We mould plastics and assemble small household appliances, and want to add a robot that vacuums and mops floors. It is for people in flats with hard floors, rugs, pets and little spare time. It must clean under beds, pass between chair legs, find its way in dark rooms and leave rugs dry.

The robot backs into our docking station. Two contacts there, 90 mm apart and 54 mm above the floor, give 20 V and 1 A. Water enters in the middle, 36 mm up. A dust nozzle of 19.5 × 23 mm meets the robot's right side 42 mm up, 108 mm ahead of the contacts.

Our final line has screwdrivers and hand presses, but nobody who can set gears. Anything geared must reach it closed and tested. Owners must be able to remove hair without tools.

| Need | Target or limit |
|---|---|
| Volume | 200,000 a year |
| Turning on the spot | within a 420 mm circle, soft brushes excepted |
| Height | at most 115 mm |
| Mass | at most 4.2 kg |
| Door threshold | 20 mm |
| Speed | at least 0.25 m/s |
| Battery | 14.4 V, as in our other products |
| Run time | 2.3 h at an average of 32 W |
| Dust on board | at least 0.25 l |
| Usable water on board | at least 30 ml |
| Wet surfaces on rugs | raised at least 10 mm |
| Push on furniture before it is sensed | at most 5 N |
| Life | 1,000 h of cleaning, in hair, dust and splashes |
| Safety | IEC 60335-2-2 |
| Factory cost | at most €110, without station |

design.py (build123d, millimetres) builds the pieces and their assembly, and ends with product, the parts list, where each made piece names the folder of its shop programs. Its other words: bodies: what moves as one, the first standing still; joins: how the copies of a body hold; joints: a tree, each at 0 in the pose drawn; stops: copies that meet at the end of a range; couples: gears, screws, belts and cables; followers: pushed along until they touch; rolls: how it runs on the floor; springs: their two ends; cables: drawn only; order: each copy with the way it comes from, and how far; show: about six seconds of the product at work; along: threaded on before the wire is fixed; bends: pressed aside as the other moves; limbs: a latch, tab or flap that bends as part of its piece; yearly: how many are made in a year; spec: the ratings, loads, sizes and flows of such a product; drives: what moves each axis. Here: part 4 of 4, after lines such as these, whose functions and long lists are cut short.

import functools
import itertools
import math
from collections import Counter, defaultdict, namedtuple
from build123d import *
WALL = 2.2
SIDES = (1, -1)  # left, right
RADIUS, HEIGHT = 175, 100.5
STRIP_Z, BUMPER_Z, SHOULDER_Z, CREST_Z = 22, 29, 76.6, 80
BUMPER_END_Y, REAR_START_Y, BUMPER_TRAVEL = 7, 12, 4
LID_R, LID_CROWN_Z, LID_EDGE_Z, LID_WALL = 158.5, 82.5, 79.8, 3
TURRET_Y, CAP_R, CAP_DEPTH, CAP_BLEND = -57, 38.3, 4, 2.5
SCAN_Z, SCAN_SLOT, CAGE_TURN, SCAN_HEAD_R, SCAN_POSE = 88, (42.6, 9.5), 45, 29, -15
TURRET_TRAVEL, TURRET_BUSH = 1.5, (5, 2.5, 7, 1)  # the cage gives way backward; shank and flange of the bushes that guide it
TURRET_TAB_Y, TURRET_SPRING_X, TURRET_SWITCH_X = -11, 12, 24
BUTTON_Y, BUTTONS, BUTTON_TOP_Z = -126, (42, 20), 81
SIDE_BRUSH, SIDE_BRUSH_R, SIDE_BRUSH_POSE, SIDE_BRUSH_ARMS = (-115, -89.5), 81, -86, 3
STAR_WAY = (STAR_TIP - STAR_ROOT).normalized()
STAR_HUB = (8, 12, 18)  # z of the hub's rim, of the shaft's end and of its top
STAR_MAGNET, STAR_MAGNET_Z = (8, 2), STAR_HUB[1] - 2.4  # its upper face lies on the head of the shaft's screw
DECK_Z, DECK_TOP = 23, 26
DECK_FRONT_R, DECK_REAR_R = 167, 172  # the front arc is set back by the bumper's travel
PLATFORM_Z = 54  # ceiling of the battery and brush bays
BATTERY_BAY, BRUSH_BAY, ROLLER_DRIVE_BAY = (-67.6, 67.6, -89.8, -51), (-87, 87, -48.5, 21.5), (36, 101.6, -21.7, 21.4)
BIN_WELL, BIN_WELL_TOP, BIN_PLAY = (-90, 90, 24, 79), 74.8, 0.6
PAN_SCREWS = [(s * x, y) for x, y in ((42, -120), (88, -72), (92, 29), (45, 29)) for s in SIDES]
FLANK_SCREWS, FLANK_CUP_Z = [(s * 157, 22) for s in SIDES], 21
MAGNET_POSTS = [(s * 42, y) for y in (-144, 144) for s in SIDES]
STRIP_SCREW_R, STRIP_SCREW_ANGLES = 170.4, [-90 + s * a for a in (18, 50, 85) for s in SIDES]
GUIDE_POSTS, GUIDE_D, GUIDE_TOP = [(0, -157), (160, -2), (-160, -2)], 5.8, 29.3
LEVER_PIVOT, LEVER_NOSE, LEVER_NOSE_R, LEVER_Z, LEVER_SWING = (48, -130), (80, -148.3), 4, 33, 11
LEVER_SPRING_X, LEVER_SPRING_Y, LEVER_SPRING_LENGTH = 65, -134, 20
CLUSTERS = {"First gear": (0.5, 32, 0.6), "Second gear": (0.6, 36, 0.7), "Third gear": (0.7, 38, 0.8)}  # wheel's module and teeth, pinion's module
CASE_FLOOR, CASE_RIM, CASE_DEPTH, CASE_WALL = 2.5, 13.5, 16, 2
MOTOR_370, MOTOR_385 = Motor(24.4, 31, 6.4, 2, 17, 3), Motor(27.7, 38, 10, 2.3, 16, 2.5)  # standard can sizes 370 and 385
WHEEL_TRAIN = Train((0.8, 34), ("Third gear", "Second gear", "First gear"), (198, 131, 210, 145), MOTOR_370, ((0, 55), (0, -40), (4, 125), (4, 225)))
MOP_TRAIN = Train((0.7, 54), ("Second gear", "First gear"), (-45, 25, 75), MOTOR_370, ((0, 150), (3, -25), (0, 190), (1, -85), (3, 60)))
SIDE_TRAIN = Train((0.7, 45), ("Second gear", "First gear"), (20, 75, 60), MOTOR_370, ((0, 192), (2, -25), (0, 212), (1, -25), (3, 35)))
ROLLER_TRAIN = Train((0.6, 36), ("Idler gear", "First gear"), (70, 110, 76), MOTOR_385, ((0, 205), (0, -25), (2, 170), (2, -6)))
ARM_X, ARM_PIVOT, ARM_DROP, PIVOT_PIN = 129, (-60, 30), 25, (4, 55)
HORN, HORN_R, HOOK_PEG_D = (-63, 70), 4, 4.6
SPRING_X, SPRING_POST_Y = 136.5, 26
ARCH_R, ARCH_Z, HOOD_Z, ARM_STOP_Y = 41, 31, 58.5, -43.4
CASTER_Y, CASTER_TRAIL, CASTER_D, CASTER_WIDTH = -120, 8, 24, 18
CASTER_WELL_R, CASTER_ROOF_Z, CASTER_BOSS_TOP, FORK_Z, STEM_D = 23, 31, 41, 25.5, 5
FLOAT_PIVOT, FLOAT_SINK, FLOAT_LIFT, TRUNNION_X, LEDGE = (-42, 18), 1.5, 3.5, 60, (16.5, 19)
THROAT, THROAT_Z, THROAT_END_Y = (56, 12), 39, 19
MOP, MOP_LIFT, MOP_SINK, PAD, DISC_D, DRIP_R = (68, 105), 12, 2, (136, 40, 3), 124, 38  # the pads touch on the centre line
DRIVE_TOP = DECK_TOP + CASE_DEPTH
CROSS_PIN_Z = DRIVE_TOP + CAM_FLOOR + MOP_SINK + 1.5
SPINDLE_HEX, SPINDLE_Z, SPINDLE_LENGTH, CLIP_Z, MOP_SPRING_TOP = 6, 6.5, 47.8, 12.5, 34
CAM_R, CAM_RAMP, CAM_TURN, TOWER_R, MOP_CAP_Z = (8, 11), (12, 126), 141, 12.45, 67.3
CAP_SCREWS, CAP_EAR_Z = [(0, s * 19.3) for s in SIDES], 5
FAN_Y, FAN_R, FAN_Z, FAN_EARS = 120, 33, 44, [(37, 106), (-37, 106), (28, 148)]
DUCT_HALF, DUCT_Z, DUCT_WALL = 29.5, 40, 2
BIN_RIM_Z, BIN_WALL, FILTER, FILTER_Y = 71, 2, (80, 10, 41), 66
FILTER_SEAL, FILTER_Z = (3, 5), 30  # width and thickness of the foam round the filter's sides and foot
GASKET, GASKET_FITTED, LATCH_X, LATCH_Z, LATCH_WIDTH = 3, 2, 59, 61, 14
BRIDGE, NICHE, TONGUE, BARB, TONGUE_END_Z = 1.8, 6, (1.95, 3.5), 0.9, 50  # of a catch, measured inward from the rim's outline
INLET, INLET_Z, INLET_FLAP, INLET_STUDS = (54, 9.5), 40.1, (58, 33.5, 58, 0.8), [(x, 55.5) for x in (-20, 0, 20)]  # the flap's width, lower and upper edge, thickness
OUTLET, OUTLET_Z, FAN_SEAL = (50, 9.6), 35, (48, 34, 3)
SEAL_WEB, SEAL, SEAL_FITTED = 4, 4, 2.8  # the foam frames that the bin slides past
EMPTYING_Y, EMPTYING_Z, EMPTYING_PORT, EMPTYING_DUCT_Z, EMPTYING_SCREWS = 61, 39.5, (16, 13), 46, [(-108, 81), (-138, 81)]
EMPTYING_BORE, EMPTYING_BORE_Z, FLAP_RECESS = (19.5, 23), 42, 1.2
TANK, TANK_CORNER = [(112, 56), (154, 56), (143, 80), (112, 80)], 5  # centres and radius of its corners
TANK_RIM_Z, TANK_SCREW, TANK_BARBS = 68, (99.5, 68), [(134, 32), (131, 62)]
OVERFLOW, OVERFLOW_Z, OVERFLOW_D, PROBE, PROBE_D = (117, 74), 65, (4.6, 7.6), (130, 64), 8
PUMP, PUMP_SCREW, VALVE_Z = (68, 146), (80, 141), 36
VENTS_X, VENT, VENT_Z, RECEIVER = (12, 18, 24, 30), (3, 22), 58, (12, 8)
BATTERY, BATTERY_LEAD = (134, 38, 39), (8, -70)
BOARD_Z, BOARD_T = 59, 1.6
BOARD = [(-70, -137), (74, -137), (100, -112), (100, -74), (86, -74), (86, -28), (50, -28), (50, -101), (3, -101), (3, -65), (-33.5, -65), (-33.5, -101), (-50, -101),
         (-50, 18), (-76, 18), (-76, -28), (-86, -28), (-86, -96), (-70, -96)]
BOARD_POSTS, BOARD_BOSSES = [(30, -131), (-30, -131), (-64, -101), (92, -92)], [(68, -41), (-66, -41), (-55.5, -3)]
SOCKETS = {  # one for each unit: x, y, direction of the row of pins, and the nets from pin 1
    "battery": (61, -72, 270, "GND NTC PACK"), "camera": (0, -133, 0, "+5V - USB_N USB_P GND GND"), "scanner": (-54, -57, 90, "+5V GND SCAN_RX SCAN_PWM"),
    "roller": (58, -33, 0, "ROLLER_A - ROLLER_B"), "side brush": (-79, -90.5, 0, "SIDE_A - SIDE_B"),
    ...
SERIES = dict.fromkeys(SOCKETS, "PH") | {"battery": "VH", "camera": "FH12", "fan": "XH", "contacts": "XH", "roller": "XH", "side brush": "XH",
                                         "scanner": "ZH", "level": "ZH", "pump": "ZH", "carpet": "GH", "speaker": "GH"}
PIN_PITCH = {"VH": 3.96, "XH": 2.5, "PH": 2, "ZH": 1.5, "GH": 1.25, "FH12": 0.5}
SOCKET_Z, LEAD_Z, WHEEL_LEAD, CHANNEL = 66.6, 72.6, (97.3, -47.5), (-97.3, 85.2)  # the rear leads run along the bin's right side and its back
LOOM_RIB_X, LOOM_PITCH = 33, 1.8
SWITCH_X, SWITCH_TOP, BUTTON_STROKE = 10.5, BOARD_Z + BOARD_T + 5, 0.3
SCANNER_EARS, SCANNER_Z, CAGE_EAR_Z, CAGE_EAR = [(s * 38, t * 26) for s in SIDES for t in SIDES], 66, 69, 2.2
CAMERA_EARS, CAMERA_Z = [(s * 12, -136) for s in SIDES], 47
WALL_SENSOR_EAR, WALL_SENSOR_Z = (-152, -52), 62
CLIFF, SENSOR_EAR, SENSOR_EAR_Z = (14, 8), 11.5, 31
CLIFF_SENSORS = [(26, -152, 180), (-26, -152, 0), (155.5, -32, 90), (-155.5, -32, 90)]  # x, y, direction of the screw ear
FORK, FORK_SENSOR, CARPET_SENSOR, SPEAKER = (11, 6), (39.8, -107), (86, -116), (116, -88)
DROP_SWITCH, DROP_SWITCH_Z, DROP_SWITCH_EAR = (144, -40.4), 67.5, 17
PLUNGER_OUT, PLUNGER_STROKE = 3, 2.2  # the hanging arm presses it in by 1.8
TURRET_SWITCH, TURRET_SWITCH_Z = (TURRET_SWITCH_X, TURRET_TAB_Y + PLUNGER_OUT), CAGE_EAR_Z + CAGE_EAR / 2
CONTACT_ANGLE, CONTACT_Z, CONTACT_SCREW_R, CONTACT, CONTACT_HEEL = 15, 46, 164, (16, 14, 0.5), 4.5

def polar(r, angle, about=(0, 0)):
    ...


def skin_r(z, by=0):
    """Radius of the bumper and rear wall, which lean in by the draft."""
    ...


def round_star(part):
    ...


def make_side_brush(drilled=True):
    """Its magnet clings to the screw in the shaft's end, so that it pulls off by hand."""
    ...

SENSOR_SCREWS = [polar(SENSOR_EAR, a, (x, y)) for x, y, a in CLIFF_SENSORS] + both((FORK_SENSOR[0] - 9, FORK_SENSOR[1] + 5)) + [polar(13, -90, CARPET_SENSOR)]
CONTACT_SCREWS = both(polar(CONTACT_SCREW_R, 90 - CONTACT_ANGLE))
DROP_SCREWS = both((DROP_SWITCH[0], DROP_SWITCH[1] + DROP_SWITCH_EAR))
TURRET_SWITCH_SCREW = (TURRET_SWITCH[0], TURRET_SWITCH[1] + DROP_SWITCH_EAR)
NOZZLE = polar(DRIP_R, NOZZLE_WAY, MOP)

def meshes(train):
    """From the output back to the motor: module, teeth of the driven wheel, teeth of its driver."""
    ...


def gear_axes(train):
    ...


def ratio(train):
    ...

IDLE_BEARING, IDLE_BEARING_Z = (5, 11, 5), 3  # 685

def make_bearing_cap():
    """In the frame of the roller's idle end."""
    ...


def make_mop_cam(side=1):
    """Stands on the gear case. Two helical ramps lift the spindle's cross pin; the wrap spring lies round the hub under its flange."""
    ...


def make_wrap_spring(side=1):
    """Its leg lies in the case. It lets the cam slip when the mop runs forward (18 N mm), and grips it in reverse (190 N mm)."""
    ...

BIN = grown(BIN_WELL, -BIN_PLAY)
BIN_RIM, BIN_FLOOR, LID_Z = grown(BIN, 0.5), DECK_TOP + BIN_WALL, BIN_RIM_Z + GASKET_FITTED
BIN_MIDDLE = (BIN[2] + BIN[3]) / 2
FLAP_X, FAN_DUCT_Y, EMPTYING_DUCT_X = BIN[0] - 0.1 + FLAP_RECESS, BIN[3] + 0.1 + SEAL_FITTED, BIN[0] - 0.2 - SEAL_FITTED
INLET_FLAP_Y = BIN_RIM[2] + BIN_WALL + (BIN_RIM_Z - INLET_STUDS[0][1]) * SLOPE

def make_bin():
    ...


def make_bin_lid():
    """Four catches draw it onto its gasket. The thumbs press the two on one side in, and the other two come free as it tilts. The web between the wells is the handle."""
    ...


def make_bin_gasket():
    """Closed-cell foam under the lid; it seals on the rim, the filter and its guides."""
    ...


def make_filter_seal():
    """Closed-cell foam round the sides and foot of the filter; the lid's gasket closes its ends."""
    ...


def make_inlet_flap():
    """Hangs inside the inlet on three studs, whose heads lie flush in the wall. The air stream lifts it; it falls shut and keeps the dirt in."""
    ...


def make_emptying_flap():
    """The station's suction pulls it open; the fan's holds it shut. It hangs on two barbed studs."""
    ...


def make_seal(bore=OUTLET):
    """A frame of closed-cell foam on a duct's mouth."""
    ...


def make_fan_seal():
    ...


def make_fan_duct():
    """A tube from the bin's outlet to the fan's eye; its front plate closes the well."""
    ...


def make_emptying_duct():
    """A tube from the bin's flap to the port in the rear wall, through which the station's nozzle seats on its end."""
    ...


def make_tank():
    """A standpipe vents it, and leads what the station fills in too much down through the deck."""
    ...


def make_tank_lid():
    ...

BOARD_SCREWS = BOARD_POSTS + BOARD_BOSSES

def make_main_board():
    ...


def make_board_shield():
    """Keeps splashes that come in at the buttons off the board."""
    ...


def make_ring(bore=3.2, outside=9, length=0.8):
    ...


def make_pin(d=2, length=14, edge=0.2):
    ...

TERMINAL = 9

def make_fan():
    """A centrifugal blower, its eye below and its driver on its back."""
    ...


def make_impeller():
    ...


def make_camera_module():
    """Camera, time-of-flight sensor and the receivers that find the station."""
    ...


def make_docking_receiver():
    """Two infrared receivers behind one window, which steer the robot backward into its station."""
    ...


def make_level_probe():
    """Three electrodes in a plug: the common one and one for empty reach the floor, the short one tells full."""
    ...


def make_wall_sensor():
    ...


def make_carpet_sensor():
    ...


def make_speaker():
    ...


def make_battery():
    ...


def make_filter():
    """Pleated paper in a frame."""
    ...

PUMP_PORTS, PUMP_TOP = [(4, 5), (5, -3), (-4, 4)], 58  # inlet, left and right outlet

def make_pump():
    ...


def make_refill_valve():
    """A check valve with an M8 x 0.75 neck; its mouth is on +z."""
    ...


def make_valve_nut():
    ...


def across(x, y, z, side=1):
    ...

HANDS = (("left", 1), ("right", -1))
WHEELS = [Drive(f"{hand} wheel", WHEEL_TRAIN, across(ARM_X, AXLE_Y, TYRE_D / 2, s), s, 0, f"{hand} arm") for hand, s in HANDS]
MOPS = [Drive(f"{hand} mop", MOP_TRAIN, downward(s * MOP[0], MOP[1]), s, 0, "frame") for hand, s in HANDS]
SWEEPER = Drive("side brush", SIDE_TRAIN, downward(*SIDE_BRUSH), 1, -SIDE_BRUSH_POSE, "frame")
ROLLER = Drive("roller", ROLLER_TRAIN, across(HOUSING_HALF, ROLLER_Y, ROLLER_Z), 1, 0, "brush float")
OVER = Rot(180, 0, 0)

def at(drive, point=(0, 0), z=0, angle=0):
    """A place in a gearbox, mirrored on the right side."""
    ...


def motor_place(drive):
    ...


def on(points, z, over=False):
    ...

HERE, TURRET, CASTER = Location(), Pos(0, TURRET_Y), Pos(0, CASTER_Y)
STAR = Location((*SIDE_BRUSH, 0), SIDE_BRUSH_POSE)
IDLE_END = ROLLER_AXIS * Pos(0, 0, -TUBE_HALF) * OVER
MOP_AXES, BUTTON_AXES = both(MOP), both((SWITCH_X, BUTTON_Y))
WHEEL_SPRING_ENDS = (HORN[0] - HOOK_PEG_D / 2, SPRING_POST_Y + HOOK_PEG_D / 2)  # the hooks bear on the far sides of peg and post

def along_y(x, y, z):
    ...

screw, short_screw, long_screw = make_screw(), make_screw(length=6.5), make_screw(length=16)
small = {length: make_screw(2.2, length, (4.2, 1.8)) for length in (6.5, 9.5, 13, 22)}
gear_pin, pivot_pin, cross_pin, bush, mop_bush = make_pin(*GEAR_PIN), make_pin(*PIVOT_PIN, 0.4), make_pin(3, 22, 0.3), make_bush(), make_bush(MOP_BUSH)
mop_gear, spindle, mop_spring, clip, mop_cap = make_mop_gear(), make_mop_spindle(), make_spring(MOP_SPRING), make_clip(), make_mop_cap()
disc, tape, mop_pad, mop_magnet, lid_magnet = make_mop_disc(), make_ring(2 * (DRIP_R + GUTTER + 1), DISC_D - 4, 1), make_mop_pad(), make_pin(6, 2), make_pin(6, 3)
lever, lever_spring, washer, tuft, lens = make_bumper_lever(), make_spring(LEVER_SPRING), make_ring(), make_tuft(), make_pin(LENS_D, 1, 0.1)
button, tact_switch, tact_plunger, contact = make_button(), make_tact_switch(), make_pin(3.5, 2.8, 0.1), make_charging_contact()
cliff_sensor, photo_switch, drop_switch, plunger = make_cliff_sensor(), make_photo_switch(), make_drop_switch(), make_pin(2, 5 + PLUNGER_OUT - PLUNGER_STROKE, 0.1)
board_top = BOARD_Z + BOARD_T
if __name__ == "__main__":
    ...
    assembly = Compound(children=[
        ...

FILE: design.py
        IDLE_END * Pos(0, 0, IDLE_BEARING_Z) * make_ring(IDLE_BEARING[0], 6.8, IDLE_BEARING[2]),  # Bearing inner ring-1
        IDLE_END * Pos(0, 0, IDLE_BEARING_Z) * make_ring(6.86, *IDLE_BEARING[1:]),  # Bearing outer ring-1
        IDLE_END * make_bearing_cap(),  # Bearing cap-1
        STAR * make_side_brush(),  # Side brush-1
        *[STAR * copy for copy in round_star(tuft)],  # Tuft
        Pos(*SIDE_BRUSH, STAR_HUB[1]) * OVER * short_screw,  # Side brush screw-1
        Pos(*SIDE_BRUSH, STAR_MAGNET_Z - STAR_MAGNET[1]) * make_pin(*STAR_MAGNET),  # Side brush magnet-1
        *[place * spindle for place in on(MOP_AXES, SPINDLE_Z)],  # Mop spindle
        *[along_y(x, y - 11, CROSS_PIN_Z) * cross_pin for x, y in MOP_AXES],  # Cross pin
        *[place * clip for place in on(MOP_AXES, CLIP_Z + 0.05)],  # Clip
        *[place * mop_spring for place in on(MOP_AXES, CLIP_Z + 0.75)],  # Mop spring
        Pos(*MOP_AXES[0], DRIVE_TOP) * make_mop_cam(1),  # Left mop cam-1
        Pos(*MOP_AXES[1], DRIVE_TOP) * make_mop_cam(-1),  # Right mop cam-1
        Pos(*MOP_AXES[0], DRIVE_TOP) * make_wrap_spring(1),  # Left wrap spring-1
        Pos(*MOP_AXES[1], DRIVE_TOP) * make_wrap_spring(-1),  # Right wrap spring-1
        *[place * mop_cap for place in on(MOP_AXES, DRIVE_TOP)],  # Mop cap
        *[Pos(*axis) * place * small[6.5] for axis in MOP_AXES for place in on(CAP_SCREWS, DRIVE_TOP + CAP_EAR_Z + 2)],  # Cap screw
        *[place * photo_switch for place in on(MOP_AXES, MOP_CAP_Z)],  # Mop switch
        *[place * disc for place in on(MOP_AXES, 0)],  # Mop disc
        *[place * mop_magnet for place in on(MOP_AXES, SPINDLE_Z - 2)],  # Mop magnet
        *[place * tape for place in on(MOP_AXES, PAD[2])],  # Pad tape
        *[place * mop_pad for place in on(MOP_AXES, 0)],  # Mop pad
        HERE * make_bin(),  # Bin-1
        HERE * make_bin_lid(),  # Bin lid-1
        Pos(0, FILTER_Y, FILTER_Z) * make_filter(),  # Filter-1
        along_y(0, FILTER_Y - FILTER_SEAL[1] / 2, FILTER_Z + (FILTER[2] - FILTER_SEAL[0]) / 2) * Rot(0, 0, 180) * make_filter_seal(),  # Filter seal-1
        HERE * make_inlet_flap(),  # Inlet flap-1
        Pos(0, BIN_MIDDLE, LID_Z - GASKET) * make_bin_gasket(),  # Bin gasket-1
        across(-FLAP_X, EMPTYING_Y, EMPTYING_Z, -1).location * make_emptying_flap(),  # Emptying flap-1
        across(EMPTYING_DUCT_X, EMPTYING_Y, EMPTYING_BORE_Z).location * make_seal(EMPTYING_BORE),  # Emptying seal-1
        along_y(0, FAN_DUCT_Y - SEAL, OUTLET_Z) * make_seal(OUTLET),  # Outlet seal-1
        HERE * make_fan_duct(),  # Fan duct-1
        Pos(0, FAN_Y, DUCT_Z + 2) * make_fan_seal(),  # Fan seal-1
        Pos(0, FAN_Y, FAN_Z) * make_fan(),  # Fan-1
        Pos(0, FAN_Y, FAN_Z) * make_impeller(),  # Impeller-1
        *[place * long_screw for place in on(FAN_EARS, FAN_Z + 2.5)],  # Fan screw
        HERE * make_emptying_duct(),  # Emptying duct-1
        HERE * make_tank(),  # Tank-1
        HERE * make_tank_lid(),  # Tank lid-1
        Pos(*PROBE) * make_level_probe(),  # Level probe-1
        *[place * screw for place in on(EMPTYING_SCREWS, EMPTYING_DUCT_Z + 2) + on([TANK_SCREW], TANK_RIM_Z + 2) + on(CAMERA_EARS, CAMERA_Z + 2)],  # Unit screw
        Pos(*PUMP) * make_pump(),  # Pump-1
        along_y(0, skin_r(VALVE_Z) + 0.07, VALVE_Z) * make_refill_valve(),  # Refill valve-1
        along_y(0, DECK_REAR_R - 3.75, VALVE_Z) * make_valve_nut(),  # Valve nut-1
        *[Location((x, y, CONTACT_Z), math.degrees(math.atan2(y, x))) * contact for x, y in CONTACT_SCREWS],  # Charging contact
        *[place * short_screw for place in on(CONTACT_SCREWS, CONTACT_Z + CONTACT[2])],  # Contact screw

        Pos(0, (BATTERY_BAY[2] + BATTERY_BAY[3]) / 2, PLATFORM_Z - BATTERY[2] - 0.2) * make_battery(),  # Battery-1
        Pos(0, 0, BOARD_Z) * make_main_board(),  # Main board-1
        HERE * make_board_shield(),  # Board shield-1
        *[place * screw for place in on(BOARD_POSTS[:2], board_top + 1.4) + on(BOARD_SCREWS[2:], board_top)],  # Board screw
        HERE * make_camera_module(),  # Camera module-1
        HERE * make_docking_receiver(),  # Docking receiver-1
        HERE * make_wall_sensor(),  # Wall sensor-1
        *[Location((x, y, 0), a) * cliff_sensor for x, y, a in CLIFF_SENSORS],  # Cliff sensor
        Pos(*CARPET_SENSOR) * make_carpet_sensor(),  # Carpet sensor-1
        Pos(*SPEAKER, DECK_TOP) * make_speaker(),  # Speaker-1
        *[place * small[6.5] for place in on(SENSOR_SCREWS + [PUMP_SCREW], SENSOR_EAR_Z + 1.5) + on([WALL_SENSOR_EAR], WALL_SENSOR_Z + 1.5) + on(DROP_SCREWS, DROP_SWITCH_Z + 0.5)],  # Sensor screw
        Pos(*TURRET_SWITCH_SCREW, TURRET_SWITCH_Z + 0.5) * small[6.5],  # Sensor screw-12
    ])


# The product

WHITE, BLACK, GREY, NATURAL = "#ece9e7 plastic", "#141414 plastic", "#3c3e42 plastic", "#f2f0e6 plastic"
UP, DOWN, FORWARD, BACK, TO_LEFT, TO_RIGHT = [0, 0, 1], [0, 0, -1], [0, -1, 0], [0, 1, 0], [1, 0, 0], [-1, 0, 0]
MADE = {
    ("ABS", WHITE): ("Top cover", "Rear wall", "Lid", "Bumper", "Bumper strip", "Bezel", "Button"),
    ("ABS", "chrome"): ("Lens frame",),
    ("PC", BLACK): ("Front window",),
    ("PC", "#2e2f31 plastic"): ("Lens pane", "Side window"),
    ("PC-ABS", WHITE): ("Chassis", "Bottom cover", "Turret cap"),
    ("PC-ABS", "#222222 plastic"): ("Turret cage",),
    ("PC-ABS", GREY): ("Left wheel arm", "Right wheel arm", "Left wheel arm lid", "Right wheel arm lid", "Left mop case", "Right mop case", "Left mop case lid", "Right mop case lid",
                       "Side brush case", "Side brush case lid", "Roller case", "Roller case lid"),
    ("ABS", GREY): ("Wheel hub", "Brush housing", "Brush guard", "Roller tube", "Roller drive end", "Roller idle end", "Mop cap", "Mop disc", "Fan duct", "Emptying duct"),
    ("acetal (POM)", NATURAL): (*CLUSTERS, "Pinion", "Roller pinion", "Idler gear", "Wheel gear", "Mop gear", "Side brush gear", "Roller gear", "Roller coupler",
                                "Left mop cam", "Right mop cam", "Bumper lever", "Bearing cap"),
    ("acetal (POM)", BLACK): ("Caster wheel",),
    ("PA6", WHITE): ("Caster fork",),
    ("sintered bronze", "bronze"): ("Bush", "Mop bush"),
    ("TPU", "black rubber"): ("Tyre", "Side brush"),
    ("TPE", "#d9622b rubber"): ("Roller sleeve",),
    ("silicone", "grey rubber"): ("Inlet flap", "Emptying flap"),
    ("silicone", "black rubber"): ("Bellows",),
    ("rubber EPDM", "black rubber"): ("Squeegee",),
    ("foam", "dark grey foam"): ("Fan seal", "Outlet seal", "Emptying seal", "Bin gasket", "Filter seal"),
    ("felt", "light grey felt"): ("Mop pad",),
    ("ABS", "clear"): ("Bin", "Bin lid"),
    ("PP", "#dfe6ea plastic"): ("Tank", "Tank lid", "Board shield"),
    ("spring steel", "steel"): ("Wheel spring", "Lever spring"),
    ("stainless steel 304", "stainless steel"): ("Mop spring", "Left wrap spring", "Right wrap spring"),
    ("cold-heading steel C10C", "nickel"): ("Caster stem", "Caster axle"),
    ("stainless steel 420", "stainless steel"): ("Mop spindle",),
    ("phosphor bronze", "gold"): ("Charging contact",),
    ("FR4", "green"): ("Main board",),
}
STANDARD = {
    "TAPPING 2.9x9.5": ("Top screw", "Bottom screw", "Rear screw", "Hub screw", "Coupler screw", "Unit screw", "Board screw"),
    "TAPPING 2.9x6.5": ("Post screw", "Contact screw", "Side brush screw"), "TAPPING 2.9x13": ("Turret screw",), "TAPPING 2.9x16": ("Fan screw",),
    "TAPPING 2.2x6.5": ("Sensor screw", "Cap screw"), "TAPPING 2.2x9.5": ("Strip screw", "Case screw"), "TAPPING 2.2x13": ("Drive screw",), "TAPPING 2.2x22": ("Roller case screw",),
    "ISO7045 M3x6": ("Motor screw",), "ISO7045 M2.5x6": ("Roller motor screw",),  # both with a locking patch
    "ISO2338 2x14": ("Gear pin",), "ISO2338 4x55": ("Arm pin",),
    "ISO4035 M8x0.75 A2": ("Valve nut",), "DIN6799 4": ("Clip",), "ISO2338 3x22": ("Cross pin",),  # clips and cross pins are stainless too
    "MAGNET 6x3": ("Lid magnet",), "MAGNET 6x2": ("Mop magnet",), "MAGNET 8x2": ("Side brush magnet",), "BEARING 685": ("Bearing inner ring", "Bearing outer ring"),
}


def unit(name, finish, grams, **more):
    return {"bought": name, "finish": finish, "grams": grams, **more}


def tapped(motor):
    return [{"male": False, "d": motor.screw, "pitch": {3: 0.5, 2.5: 0.45}[motor.screw], "from": [0, s * motor.pitch / 2, 0], "to": [0, s * motor.pitch / 2, -4.5]} for s in SIDES]


WHEEL_MOTOR, SMALL_MOTOR, ROLLER_MOTOR = "DC motor 370 14.4 V 5.5 W with Hall encoder", "DC motor 370 14.4 V 5.5 W", "DC motor 385 14.4 V 18 W"
BLOWER, SCANNER = "brushless fan motor 14.4 V 30 W with impeller and driver", "LiDAR scanner 5 V 2 W with belt motor"
TACT_SWITCH, MICROSWITCH = "tactile switch 6 x 6 x 5", "detector switch 12.8 x 5.8 with 2.2 travel, 30 V 0.1 A"
UNITS = {
    "Wheel motor": unit(WHEEL_MOTOR, "zinc steel", 59, threads=tapped(MOTOR_370)), "Wheel motor shaft": unit(WHEEL_MOTOR, "steel", 1),
    "Small motor": unit(SMALL_MOTOR, "zinc steel", 52, threads=tapped(MOTOR_370)), "Small motor shaft": unit(SMALL_MOTOR, "steel", 1),
    "Roller motor": unit(ROLLER_MOTOR, "zinc steel", 79, threads=tapped(MOTOR_385)), "Roller motor shaft": unit(ROLLER_MOTOR, "steel", 1.4),
    "Fan": unit(BLOWER, BLACK, 160), "Impeller": unit(BLOWER, GREY, 20),
    "Scanner base": unit(SCANNER, BLACK, 100), "Scanner head": unit(SCANNER, "#4a4a4c plastic", 55),
    "Button switch": unit(TACT_SWITCH, BLACK, 0.2), "Button switch plunger": unit(TACT_SWITCH, BLACK, 0.05),
    "Drop switch": unit(MICROSWITCH, BLACK, 0.8), "Drop switch plunger": unit(MICROSWITCH, "red plastic", 0.05),
    "Turret switch": unit(MICROSWITCH, BLACK, 0.8), "Turret switch plunger": unit(MICROSWITCH, "red plastic", 0.05),
    "Left bumper switch": unit("slotted optical sensor 3.3 V, ear on the left", BLACK, 1), "Right bumper switch": unit("slotted optical sensor 3.3 V, ear on the right", BLACK, 1),
    "Mop switch": unit("reflective optical sensor 3.3 V", BLACK, 0.5),
    "Cliff sensor": unit("infrared cliff sensor 3.3 V", BLACK, 3), "Carpet sensor": unit("ultrasonic carpet sensor 5 V", BLACK, 6),
    "Wall sensor": unit("infrared wall distance sensor 3.3 V", BLACK, 5), "Camera module": unit("camera and time-of-flight sensor module 5 V 1.5 W", BLACK, 28),
    "Speaker": unit("speaker 23 mm 8 ohm 1 W", BLACK, 7), "Pump": unit("two-channel peristaltic pump 5 V 1 W", NATURAL, 30),
    "Battery": unit("lithium-ion battery pack 4S2P 14.4 V 6400 mAh with protection, thermistor and socket", "blue plastic", 420),
    "Filter": unit("pleated paper filter 80 x 41 x 10", "white paper", 12),
    "Refill valve": unit("water check valve with hose barb", NATURAL, 1.5, threads=[{"male": True, "d": 8, "pitch": 0.75, "from": [0, 0, 0], "to": [0, 0, -7.5]}]),
    "Level probe": unit("conductive water level sensor 3.3 V with three stainless electrodes", BLACK, 1.5),
    "Docking receiver": unit("twin infrared receiver sensor module 38 kHz 3.3 V", BLACK, 2),
    "Tuft": unit("nylon bristle tuft", "#1c1c1c plastic", 0.4, material="PA6", flexible=True),
    "Pad tape": unit("self-adhesive hook and loop tape ring", "grey fabric", 3, material="fabric"),
    "Lens cover": unit("coated glass disc 5 x 1", "#55585c plastic", 0.05, material="glass"),
    "Washer": unit("wide washer ISO 7093 size 3", "zinc steel", 0.35, material="mild steel S235"),
    "Guide washer": unit("wide washer ISO 7093 size 4", "zinc steel", 0.8, material="mild steel S235"),
    "Turret bush": unit("flanged spacer bush 3.2 x 5 x 2.5", "brass", 0.5, material="brass C360"),
}
pieces = {name: {"folder": name.lower().replace(" ", "_"), "material": material, "finish": finish} for (material, finish), names in MADE.items() for name in names}
pieces |= {name: {"bought": size} for size, names in STANDARD.items() for name in names} | UNITS
for name in ("Bellows", "Left wrap spring", "Right wrap spring"):
    pieces[name]["flexible"] = True

used = Counter()


def take(name, count=1):
    """The next copies of a piece, in the order of the assembly."""
    used[name] += count
    return [f"{name}-{k + 1}" for k in range(used[name] - count, used[name])]


def put(copies, way=None, travel=60, **more):
    return {"put": copies if isinstance(copies, list) else [copies], **({"from": way, "travel": travel} if way else {}), **more}


def group(name, *steps):
    return {"group": name, "steps": list(steps)}


def scaled(way, by):
    return [by * v for v in way]


bodies, joins, joints, stops, couples, followers, springs, drives, order = {"frame": []}, [], [], [], [], [], [], [], []


def joint(name, kind, carrier, copies, point, axis, **more):
    """A body, and the joint of the same name that moves it."""
    bodies[name] = list(copies)
    joints.append({"name": name, "type": kind, "on": carrier, "moves": name, "at": list(point), "axis": list(axis), **more})


def gearbox(drive, case, lid, output, motor, pinion, bushes):
    """Hinges, couples and joins of a drive. Gives its fixed copies, its motor and the steps that build it."""
    train, out = drive.train, list(drive.plane.z_dir)
    (can,), (shaft,), (pinion,) = take(motor), take(f"{motor} shaft"), take(pinion)
    screws, pins = take("Roller motor screw" if drive is ROLLER else "Motor screw", 2), take("Gear pin", len(train.gears))
    gears = [output] + [take(name)[0] for name in train.gears] + [pinion]
    names = [drive.name] + [f"{drive.name} {name.lower()}" for name in train.gears] + [f"{drive.name} rotor"]
    for k, (name, gear, axis) in enumerate(zip(names, gears, gear_axes(train))):
        joint(name, "hinge", drive.carrier, [gear, shaft] if gear == pinion else [gear], at(drive, axis, CASE_DEPTH / 2).position, out)
        if k:
            _, driven, driver = meshes(train)[k - 1]
            couples.append({"follows": name, "drive": names[k - 1], "ratio": -driven / driver, "between": [gear, gears[k - 1]]})
    joins.extend([[pinion, shaft, "press"], *([bush, holder, "press"] for bush, holder in zip(bushes[::-1], (lid, case)))])
    lower_first = sorted(gears[:-1], key=lambda gear: gear.startswith(("Second", "Idler")) + 2 * gear.startswith(("Wheel", "Roller")))
    closing = take("Case screw", 4 if drive in WHEELS else 2)
    order.append(group(f"{drive.name} case lid", put(lid), put(bushes[-1], scaled(out, -1), 10)))
    steps = [put(case), *(put(bush, out, 25) for bush in bushes[:-1]), put([can, shaft], scaled(out, -1), 40), put(screws, out, 25), put(pinion, out, 20), put(pins, out, 20),
             *(put(gear, out, 45) for gear in lower_first), put(f"@{drive.name} case lid", out, 45), put(closing, out, 20)]
    return [case, lid, can, *screws, *closing, *pins, *bushes], [can, shaft], steps


def driven(name, by, train, rated, peak, rpm):
    """From the motor's rated torque in N m, its torque at the bridge's current limit, and its speed; each stage passes 93%."""
    gain = ratio(train) * 0.93 ** len(train.ways)
    drives.append({"joint": name, "by": by, "rated": round(rated * gain, 3), "peak": round(peak * gain, 2), "speed": round(6 * rpm / ratio(train))})


# Wheel modules: each spring pulls with 9.3 N and gives 5.5 N at the tyre, less than the 8 N that it carries, so that the arm rests on its upper stop
for (hand, s), drive, k in zip(HANDS, WHEELS, (1, 2)):
    arm, out = f"{hand} arm", [s, 0, 0]
    case, lid = f"{hand.title()} wheel arm-1", f"{hand.title()} wheel arm lid-1"
    joint(arm, "hinge", "frame", [], (s * ARM_X, *ARM_PIVOT), TO_RIGHT, range=[0, ARM_DROP], lifted=True)
    fixed, motor, steps = gearbox(drive, case, lid, f"Wheel gear-{k}", "Wheel motor", "Pinion", take("Bush", 2))
    bodies[arm] += fixed
    bodies[drive.name] += [f"Wheel hub-{k}", f"Tyre-{k}", f"Hub screw-{k}"]
    joins += [[f"Arm pin-{k}", "Chassis-1", "press"], [f"Tyre-{k}", f"Wheel hub-{k}", "press"]]  # the tyre is stretched on
    stops += [{"joint": arm, "at": end, "between": [lid, "Chassis-1"]} for end in (0, ARM_DROP)]
    springs.append({"copy": f"Wheel spring-{k}", "from": ["frame", [s * SPRING_X, WHEEL_SPRING_ENDS[1], HORN[1]]], "to": [arm, [s * SPRING_X, WHEEL_SPRING_ENDS[0], HORN[1]]]})
    joint(f"{hand} drop switch", "slide", "frame", [f"Drop switch plunger-{k}"], (s * DROP_SWITCH[0], DROP_SWITCH[1], DROP_SWITCH_Z), BACK, range=[0, PLUNGER_STROKE])
    followers.append({"joint": f"{hand} drop switch", "between": [f"Drop switch plunger-{k}", lid], "toward": -1})
    driven(drive.name, motor, WHEEL_TRAIN, 0.006, 0.014, 5100)
    order += [group(f"{hand} tyre", put(f"Wheel hub-{k}"), put(f"Tyre-{k}", out, 30)),
              group(f"{hand} wheel module", *steps, put(f"@{hand} tyre", scaled(out, -1), 40), put(f"Hub screw-{k}", scaled(out, -1), 20))]

# Mop drives: the spring presses the pad on the floor with 3 N. In reverse the wrap spring holds the cam back, and the cross pin climbs it. Pin, slot and ramps are greased.
# The lift is counted from the floor; off the floor the pad sinks 2 further, until the pin lies on the cam
for (hand, s), drive, k in zip(HANDS, MOPS, (1, 2)):
    case, cam, lift, x = f"{hand.title()} mop case-1", f"{hand.title()} mop cam-1", f"{hand} mop lift", s * MOP[0]
    spindle, pin, clip, disc, magnet, wrap = f"Mop spindle-{k}", f"Cross pin-{k}", f"Clip-{k + 1}", f"Mop disc-{k}", f"Mop magnet-{k}", f"{hand.title()} wrap spring-1"
    _, motor, steps = gearbox(drive, case, f"{hand.title()} mop case lid-1", f"Mop gear-{k}", "Small motor", "Pinion", [f"Mop bush-{k}"])
    joint(lift, "slide", drive.name, [spindle, pin, clip, disc, magnet, f"Pad tape-{k}", f"Mop pad-{k}"], (x, MOP[1], DRIVE_TOP), UP, range=[0, MOP_LIFT])
    joint(f"{hand} mop cam", "hinge", drive.name, [cam], (x, MOP[1], DRIVE_TOP), [0, 0, -s], range=[0, CAM_TURN], holds_by=[wrap, cam])
    followers.append({"joint": lift, "between": [pin, cam], "toward": -1})
    springs.append({"copy": f"Mop spring-{k}", "from": [drive.name, [x, MOP[1], MOP_SPRING_TOP]], "to": [lift, [x, MOP[1], CLIP_Z + 0.75]]})
    joins += [[pin, spindle, "press"], [clip, spindle, "snap"], [magnet, disc, "glue"], [magnet, spindle, "magnet"], [f"Mop switch-{k}", f"Mop cap-{k}", "glue"], [f"Pad tape-{k}", disc, "glue"],
              [f"Mop pad-{k}", f"Pad tape-{k}", "sew"]]  # the pad clings to the tape's hooks and peels off
    driven(drive.name, motor, MOP_TRAIN, 0.006, 0.014, 6170)
    order += [group(f"{hand} cam", put(cam), put(wrap, DOWN, 10)),
              group(f"{hand} spindle", put(spindle), put(clip, TO_RIGHT, 12), put(f"Mop spring-{k}", UP, 50)),
              group(f"{hand} mop drive", *steps, put(f"@{hand} cam", UP, 40), put(f"@{hand} spindle", DOWN, 50), put(pin, BACK, 30), put(f"Mop cap-{k}", UP, 40),
                    put(take("Cap screw", 2), UP, 25), put(f"Mop switch-{k}", UP, 15)),
              group(f"{hand} pad", put(disc), put(magnet, UP, 15), put(f"Pad tape-{k}", DOWN, 10), put(f"Mop pad-{k}", DOWN, 10))]

# Side brush
tufts = take("Tuft", SIDE_BRUSH_ARMS)
_, motor, steps = gearbox(SWEEPER, "Side brush case-1", "Side brush case lid-1", "Side brush gear-1", "Small motor", "Pinion", take("Bush", 2))
bodies["side brush"] += ["Side brush-1", "Side brush screw-1", "Side brush magnet-1", *tufts]
joins += [["Side brush magnet-1", "Side brush-1", "glue"], ["Side brush magnet-1", "Side brush screw-1", "magnet"]]
joins += [[tuft, "Side brush-1", "press"] for tuft in tufts]  # each is driven in with a staple
driven("side brush", motor, SIDE_TRAIN, 0.006, 0.014, 5100)
order += [group("side brush drive", *steps),
          group("star", put("Side brush-1"), put("Side brush magnet-1", DOWN, 10), *(put(tuft, list(STAR_WAY.rotate(Axis.Z, SIDE_BRUSH_POSE + 360 * k / SIDE_BRUSH_ARMS)), 15) for k, tuft in enumerate(tufts)))]

# Brush unit
joint("brush float", "hinge", "frame", [], (0, *FLOAT_PIVOT), TO_LEFT, range=[-FLOAT_SINK, FLOAT_LIFT], holds_by="load", lifted=True)  # the roller rides on the floor, and sinks where that falls away
fixed, motor, steps = gearbox(ROLLER, "Roller case-1", "Roller case lid-1", "Roller gear-1", "Roller motor", "Roller pinion", take("Bush", 2))
mounts = take("Roller case screw", 2)
bodies["brush float"] += ["Brush housing-1", "Brush guard-1", "Squeegee-1", "Bellows-1", "Bearing cap-1", "Bearing outer ring-1", *fixed, *mounts]
bodies["roller"] += ["Roller coupler-1", "Coupler screw-1", "Roller tube-1", "Roller sleeve-1", "Roller drive end-1", "Roller idle end-1", "Bearing inner ring-1"]
joins += [["Roller sleeve-1", "Roller tube-1", "press"], ["Roller drive end-1", "Roller tube-1", "glue"], ["Roller idle end-1", "Roller tube-1", "glue"], ["Bearing inner ring-1", "Roller idle end-1", "press"],
          ["Bearing outer ring-1", "Bearing cap-1", "press"], ["Brush guard-1", "Brush housing-1", "snap"], ["Squeegee-1", "Brush guard-1", "glue"], ["Bellows-1", "Brush housing-1", "press"]]  # sleeve and bellows are stretched on
stops += [{"joint": "brush float", "at": -FLOAT_SINK, "between": ["Brush housing-1", "Bottom cover-1"]}, {"joint": "brush float", "at": FLOAT_LIFT, "between": ["Brush housing-1", "Chassis-1"]}]
driven("roller", motor, ROLLER_TRAIN, 0.014, 0.026, 9000)
order += [group("roller drive", *steps, put("Roller coupler-1", TO_RIGHT, 15), put("Coupler screw-1", TO_RIGHT, 15)),
          group("roller brush", put("Roller tube-1"), put("Roller sleeve-1", TO_LEFT, 160), put("Roller drive end-1", TO_LEFT, 15), put("Roller idle end-1", TO_RIGHT, 15),
                put(["Bearing inner ring-1", "Bearing outer ring-1"], TO_RIGHT, 15), put("Bearing cap-1", TO_RIGHT, 15)),
          group("guard", put("Brush guard-1"), put("Squeegee-1", DOWN, 10)),
          group("brush unit", put("Brush housing-1"), put("@roller brush", DOWN, 45), put("@roller drive", TO_LEFT, 50), put(mounts, TO_LEFT, 30), put("@guard", DOWN, 25), put("Bellows-1", BACK, 12))]

# Caster, scanner and fan
joint("caster swivel", "hinge", "frame", ["Caster fork-1", "Caster stem-1", "Clip-1", "Caster axle-1"], (0, CASTER_Y, CASTER_ROOF_Z), UP)
joint("caster wheel", "hinge", "caster swivel", ["Caster wheel-1"], (0, CASTER_Y + CASTER_TRAIL, CASTER_D / 2), TO_LEFT)
joint("scanner", "hinge", "frame", ["Scanner head-1"], (0, TURRET_Y, SCAN_Z), UP)
joint("fan", "hinge", "frame", ["Impeller-1"], (0, FAN_Y, FAN_Z + 12), UP)
drives += [{"joint": "scanner", "by": ["Scanner base-1", "Scanner head-1"], "rated": 0.005, "peak": 0.015, "speed": 1980},
           {"joint": "fan", "by": ["Fan-1", "Impeller-1"], "rated": 0.01, "peak": 0.02, "speed": 132000}]
joins += [["Caster stem-1", "Caster fork-1", "press"], ["Caster axle-1", "Caster fork-1", "snap"], ["Clip-1", "Caster stem-1", "snap"], ["Speaker-1", "Chassis-1", "glue"],
          ["Fan seal-1", "Fan duct-1", "glue"], ["Outlet seal-1", "Fan duct-1", "glue"], ["Emptying seal-1", "Emptying duct-1", "glue"],
          ["Docking receiver-1", "Rear wall-1", "glue"], ["Level probe-1", "Tank lid-1", "press"],
          ["Turret cap-1", "Turret cage-1", "weld"], ["Tank lid-1", "Tank-1", "weld"]]

# Turret: an edge that passes over the bumper pushes the cage back against 2.3 N, and its tab presses the switch; the scanner stays where it is
joint("turret", "slide", "frame", ["Turret cage-1", "Turret cap-1"], (0, TURRET_Y, TURRET_SWITCH_Z), BACK, range=[0, TURRET_TRAVEL])
joint("turret switch", "slide", "frame", ["Turret switch plunger-1"], (*TURRET_SWITCH, TURRET_SWITCH_Z), BACK, range=[0, PLUNGER_STROKE])
stops += [{"joint": "turret", "at": end, "between": ["Turret cage-1", "Turret bush-1"]} for end in (0, TURRET_TRAVEL)]
followers.append({"joint": "turret switch", "between": ["Turret switch plunger-1", "Turret cage-1"], "toward": -1})
springs.append({"copy": "Lever spring-3", "from": ["frame", [TURRET_SPRING_X, TURRET_TAB_Y + LEVER_SPRING_LENGTH, TURRET_SWITCH_Z]], "to": ["turret", [TURRET_SPRING_X, TURRET_TAB_Y, TURRET_SWITCH_Z]]})

# Bumper and buttons. A lever trips its switch when its nose is pushed in by 2. A blow from one side runs the bumper along the slots' slanted edges,
# 2 back and 2 across, which pushes that side's nose in by 2.6 and the other by 0.9. Only the straight stroke is a joint
lenses, strip_screws = take("Lens cover", 2), take("Strip screw", len(STRIP_SCREW_ANGLES))
joint("bumper", "slide", "frame", ["Bumper-1", "Bumper strip-1", "Bezel-1", "Front window-1", "Lens frame-1", "Lens pane-1", "Side window-1", *lenses, *strip_screws], (0, -RADIUS, BUMPER_Z), BACK, range=[0, BUMPER_TRAVEL])
stops += [{"joint": "bumper", "at": end, "between": ["Bumper strip-1", "Chassis-1"]} for end in (0, BUMPER_TRAVEL)]
joins += [["Bezel-1", "Bumper-1", "glue"], ["Front window-1", "Bezel-1", "glue"], ["Lens frame-1", "Front window-1", "glue"], ["Lens pane-1", "Front window-1", "glue"],
          ["Side window-1", "Bumper-1", "glue"], *([lens, "Lens pane-1", "glue"] for lens in lenses)]
for (hand, s), k in zip(HANDS, (1, 2)):
    lever = f"{hand} bumper lever"
    joint(lever, "hinge", "frame", [f"Bumper lever-{k}"], (s * LEVER_PIVOT[0], LEVER_PIVOT[1], LEVER_Z), [0, 0, s], range=[0, LEVER_SWING])
    followers.append({"joint": lever, "between": [f"Bumper lever-{k}", "Bumper-1"], "toward": -1})
    springs.append({"copy": f"Lever spring-{k}", "from": ["frame", [s * LEVER_SPRING_X, LEVER_SPRING_Y + LEVER_SPRING_LENGTH, LEVER_Z]], "to": [lever, [s * LEVER_SPRING_X, LEVER_SPRING_Y, LEVER_Z]]})
    joint(f"{hand} button", "slide", "frame", [f"Button-{k}", f"Button switch plunger-{k}"], (s * SWITCH_X, BUTTON_Y, BUTTON_TOP_Z), DOWN, range=[0, BUTTON_STROKE])
    joins += [[f"Button switch-{k}", "Main board-1", "solder"], [f"Button-{k}", f"Button switch plunger-{k}", "rests"]]

# Lid and bin. The lid's magnets cling to four of the top cover's screws
magnets = take("Lid magnet", len(MAGNET_POSTS))
joint("lid", "slide", "frame", ["Lid-1", *magnets], (0, 0, LID_CROWN_Z), UP, range=[0, 60], loose=True)
joint("bin", "slide", "frame", ["Bin-1", "Bin lid-1", "Filter-1", "Filter seal-1", "Inlet flap-1", "Emptying flap-1", "Bin gasket-1"], (0, FILTER_Y, DECK_TOP), UP, range=[0, 55], loose=True, after={"lid": 60})
joins += [*([magnet, "Lid-1", "glue"] for magnet in magnets), ["Bin lid-1", "Bin-1", "snap"], ["Inlet flap-1", "Bin-1", "snap"], ["Emptying flap-1", "Bin-1", "snap"],
          ["Bin gasket-1", "Bin lid-1", "glue"], ["Filter seal-1", "Filter-1", "glue"]]
flap_root, tongue_y = INLET_STUDS[0][1] - 3, BIN_RIM[2] + sum(TONGUE) / 2
limbs = [{"name": "inlet flap", "of": "Inlet flap-1", "box": [[-INLET_FLAP[0], BIN[2], DECK_TOP], [INLET_FLAP[0], BIN_MIDDLE, flap_root]], "at": [0, INLET_FLAP_Y + INLET_FLAP[3], flap_root], "axis": TO_LEFT, "range": [0, 75]}]
limbs += [{"name": f"{hand} bin catch", "of": "Bin lid-1", "box": [[s * LATCH_X - LATCH_WIDTH, BIN_RIM[2], TONGUE_END_Z - 1], [s * LATCH_X + LATCH_WIDTH, BIN_RIM[2] + NICHE, LID_Z - 0.5]],
           "at": [s * LATCH_X, tongue_y, LID_Z - 0.5], "axis": TO_LEFT, "range": [0, 6]} for hand, s in HANDS]

sensor_screws, unit_screws, post_screws, board_screws = take("Sensor screw", 12), take("Unit screw", 5), take("Post screw", 5), take("Board screw", len(BOARD_SCREWS))
order += [
    group("caster roller", put("Caster wheel-1"), put("Caster axle-1", TO_RIGHT, 30)),
    group("caster", put("Caster fork-1"), put("Caster stem-1", DOWN, 45), put("@caster roller", DOWN, 25)),
    group("tank", put("Tank-1"), put("Tank lid-1", UP, 10), put("Level probe-1", UP, 45)),
    group("suction duct", put("Fan duct-1"), put("Outlet seal-1", FORWARD, 10), put("Fan seal-1", UP, 10)),
    group("station duct", put("Emptying duct-1"), put("Emptying seal-1", TO_LEFT, 10)),
    group("bin cover", put("Bin lid-1"), put("Bin gasket-1", DOWN, 25)),
    group("rear", put("Rear wall-1"), put("Refill valve-1", BACK, 20), put("Valve nut-1", FORWARD, 15), put("Docking receiver-1", FORWARD, 15),
          *(put(f"Charging contact-{k + 1}", [x / CONTACT_SCREW_R, y / CONTACT_SCREW_R, 0], 25) for k, (x, y) in enumerate(CONTACT_SCREWS))),
    group("front", put("Bumper-1"), put("Side window-1", TO_LEFT, 15), put("Bezel-1", FORWARD, 15), put("Front window-1", FORWARD, 15), put("Lens frame-1", FORWARD, 10), put("Lens pane-1", FORWARD, 10),
          put(lenses, FORWARD, 10), put("Bumper strip-1", DOWN, 15), put(strip_screws, DOWN, 20)),
    group("board", put("Main board-1"), *(put([f"Button switch-{k}", f"Button switch plunger-{k}"], UP, 10) for k in (1, 2))),
    group("turret", put("Turret cage-1"), put("Turret cap-1", UP, 10)),
    group("sealed filter", put("Filter-1"), put("Filter seal-1", FORWARD, 15)),
    group("dust bin", put("Bin-1"), put("Emptying flap-1", TO_RIGHT, 10), put("Inlet flap-1", path=[[0, 8, 0], [0, 0, 45]]), put("@sealed filter", UP, 50), put("@bin cover", UP, 25)),
    group("top lid", put("Lid-1"), put(magnets, DOWN, 10)),
    put("Chassis-1"), put("@caster", DOWN), put("Clip-1", FORWARD, 12),
    put(["@left mop drive", "@right mop drive", "@side brush drive"], UP, 80), put(take("Drive screw", 9), DOWN, 25),
    put([*take("Cliff sensor", 4), "Left bumper switch-1", "Right bumper switch-1", "Carpet sensor-1", "Speaker-1", "Pump-1"], UP), put(sensor_screws[:8], UP),
    put("Wall sensor-1", UP), put(sensor_screws[8], UP),
    put("@rear", UP), put(take("Rear screw", 4), DOWN, 25), put(take("Contact screw", 2), UP),
    put("@suction duct", UP), put(["Fan-1", "Impeller-1"], UP), put(take("Fan screw", 3), UP),
    put(["@station duct", "@tank"], UP), put(unit_screws[:3], UP),
    put(["@left wheel module", "@right wheel module"], DOWN, 85), put("Arm pin-1", TO_LEFT, 70), put("Arm pin-2", TO_RIGHT, 70), put(take("Wheel spring", 2), UP, 20),
    *(put([f"Drop switch-{k}", f"Drop switch plunger-{k}"], UP, 20) for k in (1, 2)), put(sensor_screws[9:11], UP, 20),
    put("@brush unit", DOWN, 85), put("Battery-1", DOWN), put("Bottom cover-1", DOWN, 40), put(take("Bottom screw", len(PAN_SCREWS + FLANK_SCREWS)), DOWN, 25),
    put("@front", UP, 70), *(put(f"Bumper lever-{k}", path=[[0, 0, 14], [-s * 5, 10.5, 0], [0, 0, 45]]) for k, s in zip((1, 2), SIDES)),
    *(put(take("Guide washer"), path=[[0, 0, 10], [-x / 45, -y / 45, 0], [0, 0, 50]]) for x, y in GUIDE_POSTS), put(take("Washer", 2), UP), put(post_screws, UP), put(take("Lever spring", 2), UP),
    put("Camera module-1", path=[[0, 0, 3], [0, 5, 0], [0, 0, 40]]), put(unit_screws[3:], UP),
    put("@board", UP, 30), put("Board shield-1", UP, 30), put(board_screws, UP, 30),
    put(["Scanner base-1", "Scanner head-1"], UP, 30), put("@turret", UP, 35), put(take("Turret bush", 4), UP, 35), put(take("Turret screw", 4), UP, 35),
    put(["Turret switch-1", "Turret switch plunger-1"], UP, 35), put(sensor_screws[11], UP, 35), put("Lever spring-3", UP, 35),
    put(take("Button", 2), UP, 20), put("Top cover-1", UP, 35), put(take("Top screw", 8), UP, 25), put("@dust bin", UP), put("@top lid", UP, 35),
    put("@left pad", DOWN, 20), put("@right pad", DOWN, 20), put("Side brush screw-1", DOWN, 20), put("@star", DOWN, 20),
]

# Rails on the main board:
#   14.4 V from the battery through a JST VH plug (10 A), a 10 A fuse and a power switch; all bridges and the fan at their limits and the converters take 9.2 A
#   The switch is a transistor that the left button or the station turns on and the controller holds; let go, it leaves the robot off at a few microamps
#   20 V 1 A from the station through the two rear contacts to a BQ24650 charger (16.8 V, 0.8 A), which needs no controller and precharges a flat pack
#   3.3 V 1 A from a step-down converter on battery or station; 5 V 2 A from one that the controller turns off for standby
# Each unit has its own lead and keyed plug. Unit: its driver or input; its socket
#   wheel motors: a DRV8870 bridge each, limited to 0.85 A; their Hall encoders: 3.3 V, timer inputs; left and right wheel
#   roller motor: DRV8870, 2.2 A; roller.  Side brush motor: DRV8870, 0.85 A; side brush
#   mop motors: a DRV8870 each, 0.85 A; the switch on each mop drive: 3.3 V input; left and right mop
#   The controller reads the current of all six bridges, and stops a motor that stays at its limit for a second
#   fan: 14.4 V 2.1 A to its own driver, with speed command and tacho; fan.  Pump: 5 V, low-side transistor; pump.  Charging contacts, by ring lugs under their screws; contacts
#   scanner with its belt motor: 5 V, serial; scanner.  Camera and time-of-flight sensor: 5 V, USB; camera.  Both go to the Linux module
#   cliff sensors: 3.3 V, analogue inputs; flanks and fronts.  Wall sensor: 3.3 V, I2C; wall
#   drop, bumper and turret switches, docking receiver and level probe: 3.3 V inputs; the sockets of those names
#   carpet sensor: 5 V; carpet.  Speaker: class D amplifier; speaker
# There is no emergency stop: the controller lets all bridges coast when a button is pressed or a wheel hangs. So does a reset by its watchdog, which also lets go of the power switch.
BATTERY_WIRE, POWER, SIGNAL, HOSE, RED = 1.8, 1.3, 1, 3.5, "red plastic"  # the hose has a bore of 2.5; it goes on over each barb


def lead(d, finish, *corners, to="frame"):
    """A wire or hose along straight runs, with bends of three diameters. Its far end lies on the body `to`."""
    corners = [Vector(corner) for corner in corners]
    ways = [(b - a).normalized() for a, b in zip(corners, corners[1:])]
    points = [(corners[0], ways[0])]
    for corner, before, after in zip(corners[1:], ways, ways[1:]):
        half, r = math.radians(before.get_angle(after)) / 2, 3.02 * d
        points += [(corner - before * r * math.tan(half), before), (corner + (after - before).normalized() * r * (1 / math.cos(half) - 1), (before + after).normalized()), (corner + after * r * math.tan(half), after)]
    points += [(corners[-1], ways[-1])]
    points = [one for one, two in zip(points, points[1:]) if (one[0] - two[0]).length > 0.3] + points[-1:]
    return {"d": d, "finish": finish, "through": [[to if k == len(points) - 1 else "frame", list(point), list(way)] for k, (point, way) in enumerate(points)]}


def socket_pin(socket, number):
    """The battery's socket opens sideways, the others upward."""
    x, y, angle, nets = SOCKETS[socket]
    mouth = Vector(x - 8, y, SOCKET_Z - 1.5) if socket == "battery" else Vector(x, y, SOCKET_Z)
    return mouth + Vector(polar(number - (len(nets.split()) + 1) / 2, angle)) * PIN_PITCH[SERIES[socket]]


def pair(d, socket, numbers, *corners, z=LEAD_Z, pitch=None, ends=(), to="frame"):
    """A red and a black wire from two pins, up to z and on side by side. They part for `ends`, where the terminals lie far apart."""
    starts = [socket_pin(socket, number) for number in numbers]
    foot = sum(starts, Vector()) / 2
    corners = [foot, *([Vector(foot.X, foot.Y, z)] if z else []), *map(Vector, corners)]
    ways = [(b - a).normalized() for a, b in zip(corners, corners[1:])]
    offsets = [(starts[0] - foot).normalized() * (pitch or 1.2 * d) / 2]
    for before, after in zip(ways, ways[1:] + ways[-1:]):
        offsets.append(offsets[-1] - before * offsets[-1].dot(before + after) / before.dot(before + after))
    runs = [[start] + [corner + offset * s for corner, offset in zip(corners[1:], offsets[1:])] for start, s in zip(starts, SIDES)]
    for run, end in zip(runs, sorted(ends, key=lambda end: -end.dot(offsets[-1]))):
        run.append(end)
    return [lead(d, finish, *run, to=to) for finish, run in zip((RED, BLACK), runs)]


def terminals(drive):
    return [(motor_place(drive) * Pos(0, s * TERMINAL, -drive.train.motor.length - 0.9)).position for s in SIDES]


def level(k):
    """The rear leads lie one above the other; the first is as high as the mop motors' terminals."""
    return motor_top - k * LOOM_PITCH


def channel(socket, y, z):
    """From above a socket into the channel beside the bin. The leads of the inner row of sockets pass over those of the outer one."""
    high, shoulder_x = (motor_top, -80) if SOCKETS[socket][0] > SOCKETS["fan"][0] else (LEAD_Z - 1.6, -78)
    slope = [(shoulder_x, y, high), (-90, y, z)] if z < high else []
    return high, [*slope, (CHANNEL[0], y, z), (*CHANNEL, z)]


def rear_pair(d, socket, numbers, k, *corners, **more):
    """Its corners lie on its level k, unless they name a height."""
    high, way = channel(socket, sum(socket_pin(socket, number).Y for number in numbers) / 2, level(k))
    return pair(d, socket, numbers, *way, *((*corner, level(k))[:3] for corner in corners), z=high, **more)


def contact_lead(finish, number, k, x):
    start, z = socket_pin("contacts", number), level(k)
    high, way = channel("contacts", start.Y, z)
    return lead(POWER, finish, start, (start.X, start.Y, high), *way, (x, back, z), (x, 126, z), (x, 145, CONTACT_Z + 1.2), (x, 154, CONTACT_Z + 1.2))


def port(k, z):
    return PUMP[0] + PUMP_PORTS[k][0], PUMP[1] + PUMP_PORTS[k][1], z


back, arch_z, over_hood, barb_y = CHANNEL[1], PUMP_TOP + 10.6, HOOD_Z + WALL + 1.3, TANK[2][1] + TANK_CORNER + 6
(outlet_x, outlet_z), (inlet_x, inlet_z), motor_top, roller_back = *TANK_BARBS, terminals(SWEEPER)[0].Z, sum(terminals(ROLLER), Vector()) / 2
(bay_x, bay_y), loop_z, plug_y = BATTERY_LEAD, PLATFORM_Z + WALL + 3.5, SOCKETS["battery"][1]

cables = [
    *pair(BATTERY_WIRE, "battery", (3, 1), (46, plug_y, SOCKET_Z - 1.5), (38, plug_y, loop_z), (27, plug_y, loop_z), (27, -40, loop_z), (bay_x, -40, loop_z), (bay_x, bay_y, loop_z),
          (bay_x, bay_y, PLATFORM_Z - 0.2), z=None, pitch=3),  # the loop lets the pack come out of its bay, to be unplugged from below
    *pair(POWER, "roller", (1, 3), (58, -20, LEAD_Z), (36, -18, LEAD_Z), (34.5, roller_back.Y - 2, roller_back.Z + 1), ends=terminals(ROLLER), to="brush float"),
    *pair(SIGNAL, "side brush", (1, 3), (-80, -101, motor_top), z=motor_top, ends=terminals(SWEEPER)),
    *pair(SIGNAL, "scanner", (1, 2), (-45, TURRET_Y, LEAD_Z), (-45, TURRET_Y, 60), (-33, TURRET_Y, 60), (-33, TURRET_Y, SCANNER_Z)),
    *pair(SIGNAL, "turret", (1, 2), (-40, 15, LEAD_Z), (-25, 15, 61), (TURRET_SWITCH_X + 7.5, 15, 61), (TURRET_SWITCH_X + 7.5, -3, 61), (TURRET_SWITCH_X, -3, 61), (TURRET_SWITCH_X, -3, TURRET_SWITCH_Z - 3.5)),
    lead(0.4, "white plastic", (0, BOARD[0][1] + 1, BOARD_Z + BOARD_T + 1), (0, -147, BOARD_Z + BOARD_T + 1)),  # flat flex to the camera
    *pair(SIGNAL, "speaker", (1, 2), (*SPEAKER, LEAD_Z), (*SPEAKER, DECK_TOP + 8)),
    *pair(SIGNAL, "carpet", (1, 2), (96, -124, LEAD_Z), (96, -124, 52), (*CARPET_SENSOR, 42), (*CARPET_SENSOR, SENSOR_EAR_Z + 3)),
    *rear_pair(SIGNAL, "right mop", (1, 2), 0, ends=terminals(MOPS[1])),
    *rear_pair(SIGNAL, "right mop", (4, 5), 1, (-MOP[0], back), (-MOP[0], MOP[1] - 4)),
    *rear_pair(SIGNAL, "left mop", (4, 5), 2, (MOP[0], back), (MOP[0], MOP[1] - 4, MOP_CAP_Z + 4.5)),
    *rear_pair(SIGNAL, "left mop", (1, 2), 3, (75, back), (91, back, motor_top), (97, back + 4, motor_top), ends=terminals(MOPS[0])),
    *rear_pair(SIGNAL, "pump", (1, 2), 4, (47, back), (47, 120), (57, 131), (57, 131, 48), (*polar(8.5, 234, PUMP), 48)),
    *rear_pair(POWER, "fan", (2, 3), 5, (-42, back), (-40, 95), (-30, 102, 68.3), ends=[Vector(*polar(19, 212 + 15 * s, (0, FAN_Y)), 68.3) for s in SIDES]),
    *rear_pair(SIGNAL, "level", (1, 2), 6, (92, back), (104, back, 71.8), (112, back, 71.8), (*polar(5.5, 130, PROBE), 71.8)),
    *rear_pair(SIGNAL, "receiver", (2, 3), 7, (38.5, back), (38.5, 128), (30, 160, VENT_Z), (RECEIVER[0] / 2 + 1, DECK_REAR_R - 5, VENT_Z)),
    contact_lead(RED, 1, 8, 47.5), contact_lead(BLACK, 2, 9, -47.5),
]
(front_x, front_y, _), _, (flank_x, _, _), _ = CLIFF_SENSORS
cliff_y, wall_y, drop_y = -31.5, -35.3, -38.5  # lanes over the wheel's hood
for hand, s in HANDS:
    flank = lambda socket, numbers, y, *corners, z=LEAD_Z: pair(SIGNAL, socket, numbers, (s * 93, y, z), (s * 104, y, over_hood), *corners, z=z)
    wheel = lambda d, numbers, y: pair(d, f"{hand} wheel", numbers, (s * WHEEL_LEAD[0], y, LEAD_Z), (s * WHEEL_LEAD[0], y, 52.2), to=f"{hand} arm")
    cables += [
        *wheel(POWER, (5, 6), WHEEL_LEAD[1] + 1.6), *wheel(SIGNAL, (1, 2), WHEEL_LEAD[1] - 1.7),  # motor and encoder
        *flank(f"{hand} flank", (2, 3), cliff_y, (s * flank_x, cliff_y, over_hood), (s * flank_x, cliff_y, SENSOR_EAR_Z + 5)),
        *flank(f"{hand} drop", (1, 2), drop_y, (s * 138, drop_y, over_hood), (s * (DROP_SWITCH[0] - 1), drop_y, DROP_SWITCH_Z - 3.5)),
        *pair(SIGNAL, f"{hand} front", (2, 3), (s * front_x, -142, LEAD_Z), (s * front_x, -142, 33), (s * front_x, front_y + CLIFF[1] / 2, 33)),
        *pair(SIGNAL, f"{hand} bumper", (2, 3), (s * 44, -97, LEAD_Z), (s * 44, -97, 52), (s * FORK_SENSOR[0], FORK_SENSOR[1], 44), (s * FORK_SENSOR[0], FORK_SENSOR[1], LEVER_Z + 4.5)),
    ]
cables += flank("wall", (2, 3), wall_y, (-150.5, wall_y, over_hood), z=motor_top)
cables += [lead(HOSE, "clear silicone", *corners) for corners in (
    [(0, RADIUS - 12, VALVE_Z), (0, 153, VALVE_Z), (30, 153.5, VALVE_Z), (44, 150.5, VALVE_Z), (*polar(170, 66.5), VALVE_Z), (*polar(169.5, 56), 46), (*polar(169.5, 46), inlet_z),
     (inlet_x, barb_y + 13, inlet_z), (inlet_x, barb_y, inlet_z)],
    [(outlet_x, barb_y, outlet_z), (outlet_x, barb_y + 10, outlet_z), (120, 117, 46), (102, 126, 62), (91, 139, arch_z), port(0, arch_z), port(0, PUMP_TOP)],
    [port(1, PUMP_TOP), port(1, arch_z), (*NOZZLE, arch_z), (*NOZZLE, DECK_TOP + 8)],
    [port(2, PUMP_TOP), port(2, arch_z), (37, 152.5, arch_z), (24, 143, arch_z), (-20, 143, arch_z), (-36, 133, arch_z), (-NOZZLE[0], NOZZLE[1], arch_z), (-NOZZLE[0], NOZZLE[1], DECK_TOP + 8)],
)]

product = {
    "name": "Robot vacuum and mop with a laser scanner",
    "yearly": 200000,
    "pieces": pieces, "bodies": bodies, "joins": joins, "joints": joints, "stops": stops, "couples": couples, "followers": followers, "limbs": limbs, "springs": springs, "drives": drives,
    "rolls": {"along": FORWARD, "wheels": [["left wheel", "Tyre-1"], ["right wheel", "Tyre-2"], ["caster wheel", "Caster wheel-1"]]},
    "bends": [["Bellows-1", "Bin-1"]],
    "cables": cables,
    "order": order,
    "show": [
        {"move": {"roll": 250, "scanner": 1440, "fan": 3600, "roller": 2880, "side brush": -1080, "left mop": 1080, "right mop": -1080}, "seconds": 2.5, "steady": True},
        {"move": {"bumper": BUMPER_TRAVEL, "turret": TURRET_TRAVEL, "scanner": 1620}, "seconds": 0.4},
        {"move": {"bumper": 0, "turret": 0, "roll": 200, "scanner": 1980}, "seconds": 0.7},
        {"move": {"left mop cam": CAM_TURN, "right mop cam": CAM_TURN, "left mop": 1080 - CAM_TURN, "right mop": CAM_TURN - 1080, "scanner": 2520}, "seconds": 1.2},
        {"move": {"roll": 0, "scanner": 3600, "fan": 7200, "roller": 5760, "side brush": -2160}, "seconds": 1.7, "steady": True},
    ],
    "spec": {"grams": 3700, "size": [None, None, HEIGHT], "volts": 14.4, "watts": 32, "run_hours": 2.3, "flows": [  # the air passes the filter between the first and the second
        {"of": "air", "in": [0, THROAT_END_Y - 4, THROAT_Z], "out": [0, BIN_WELL[2] + 20, THROAT_Z], "open": {"inlet flap": 75}, "bore": 8},
        {"of": "air", "in": [0, BIN[3] - 4, OUTLET_Z], "out": [0, FAN_Y, FAN_Z + 1], "bore": 8},
        {"of": "water", "in": [inlet_x, barb_y - 1, inlet_z], "out": [outlet_x, barb_y - 1, outlet_z], "bore": 1.5},
        {"of": "water", "in": [inlet_x, barb_y - 1, inlet_z], "out": [*OVERFLOW, DECK_Z], "bore": 1.5},
    ]},
}
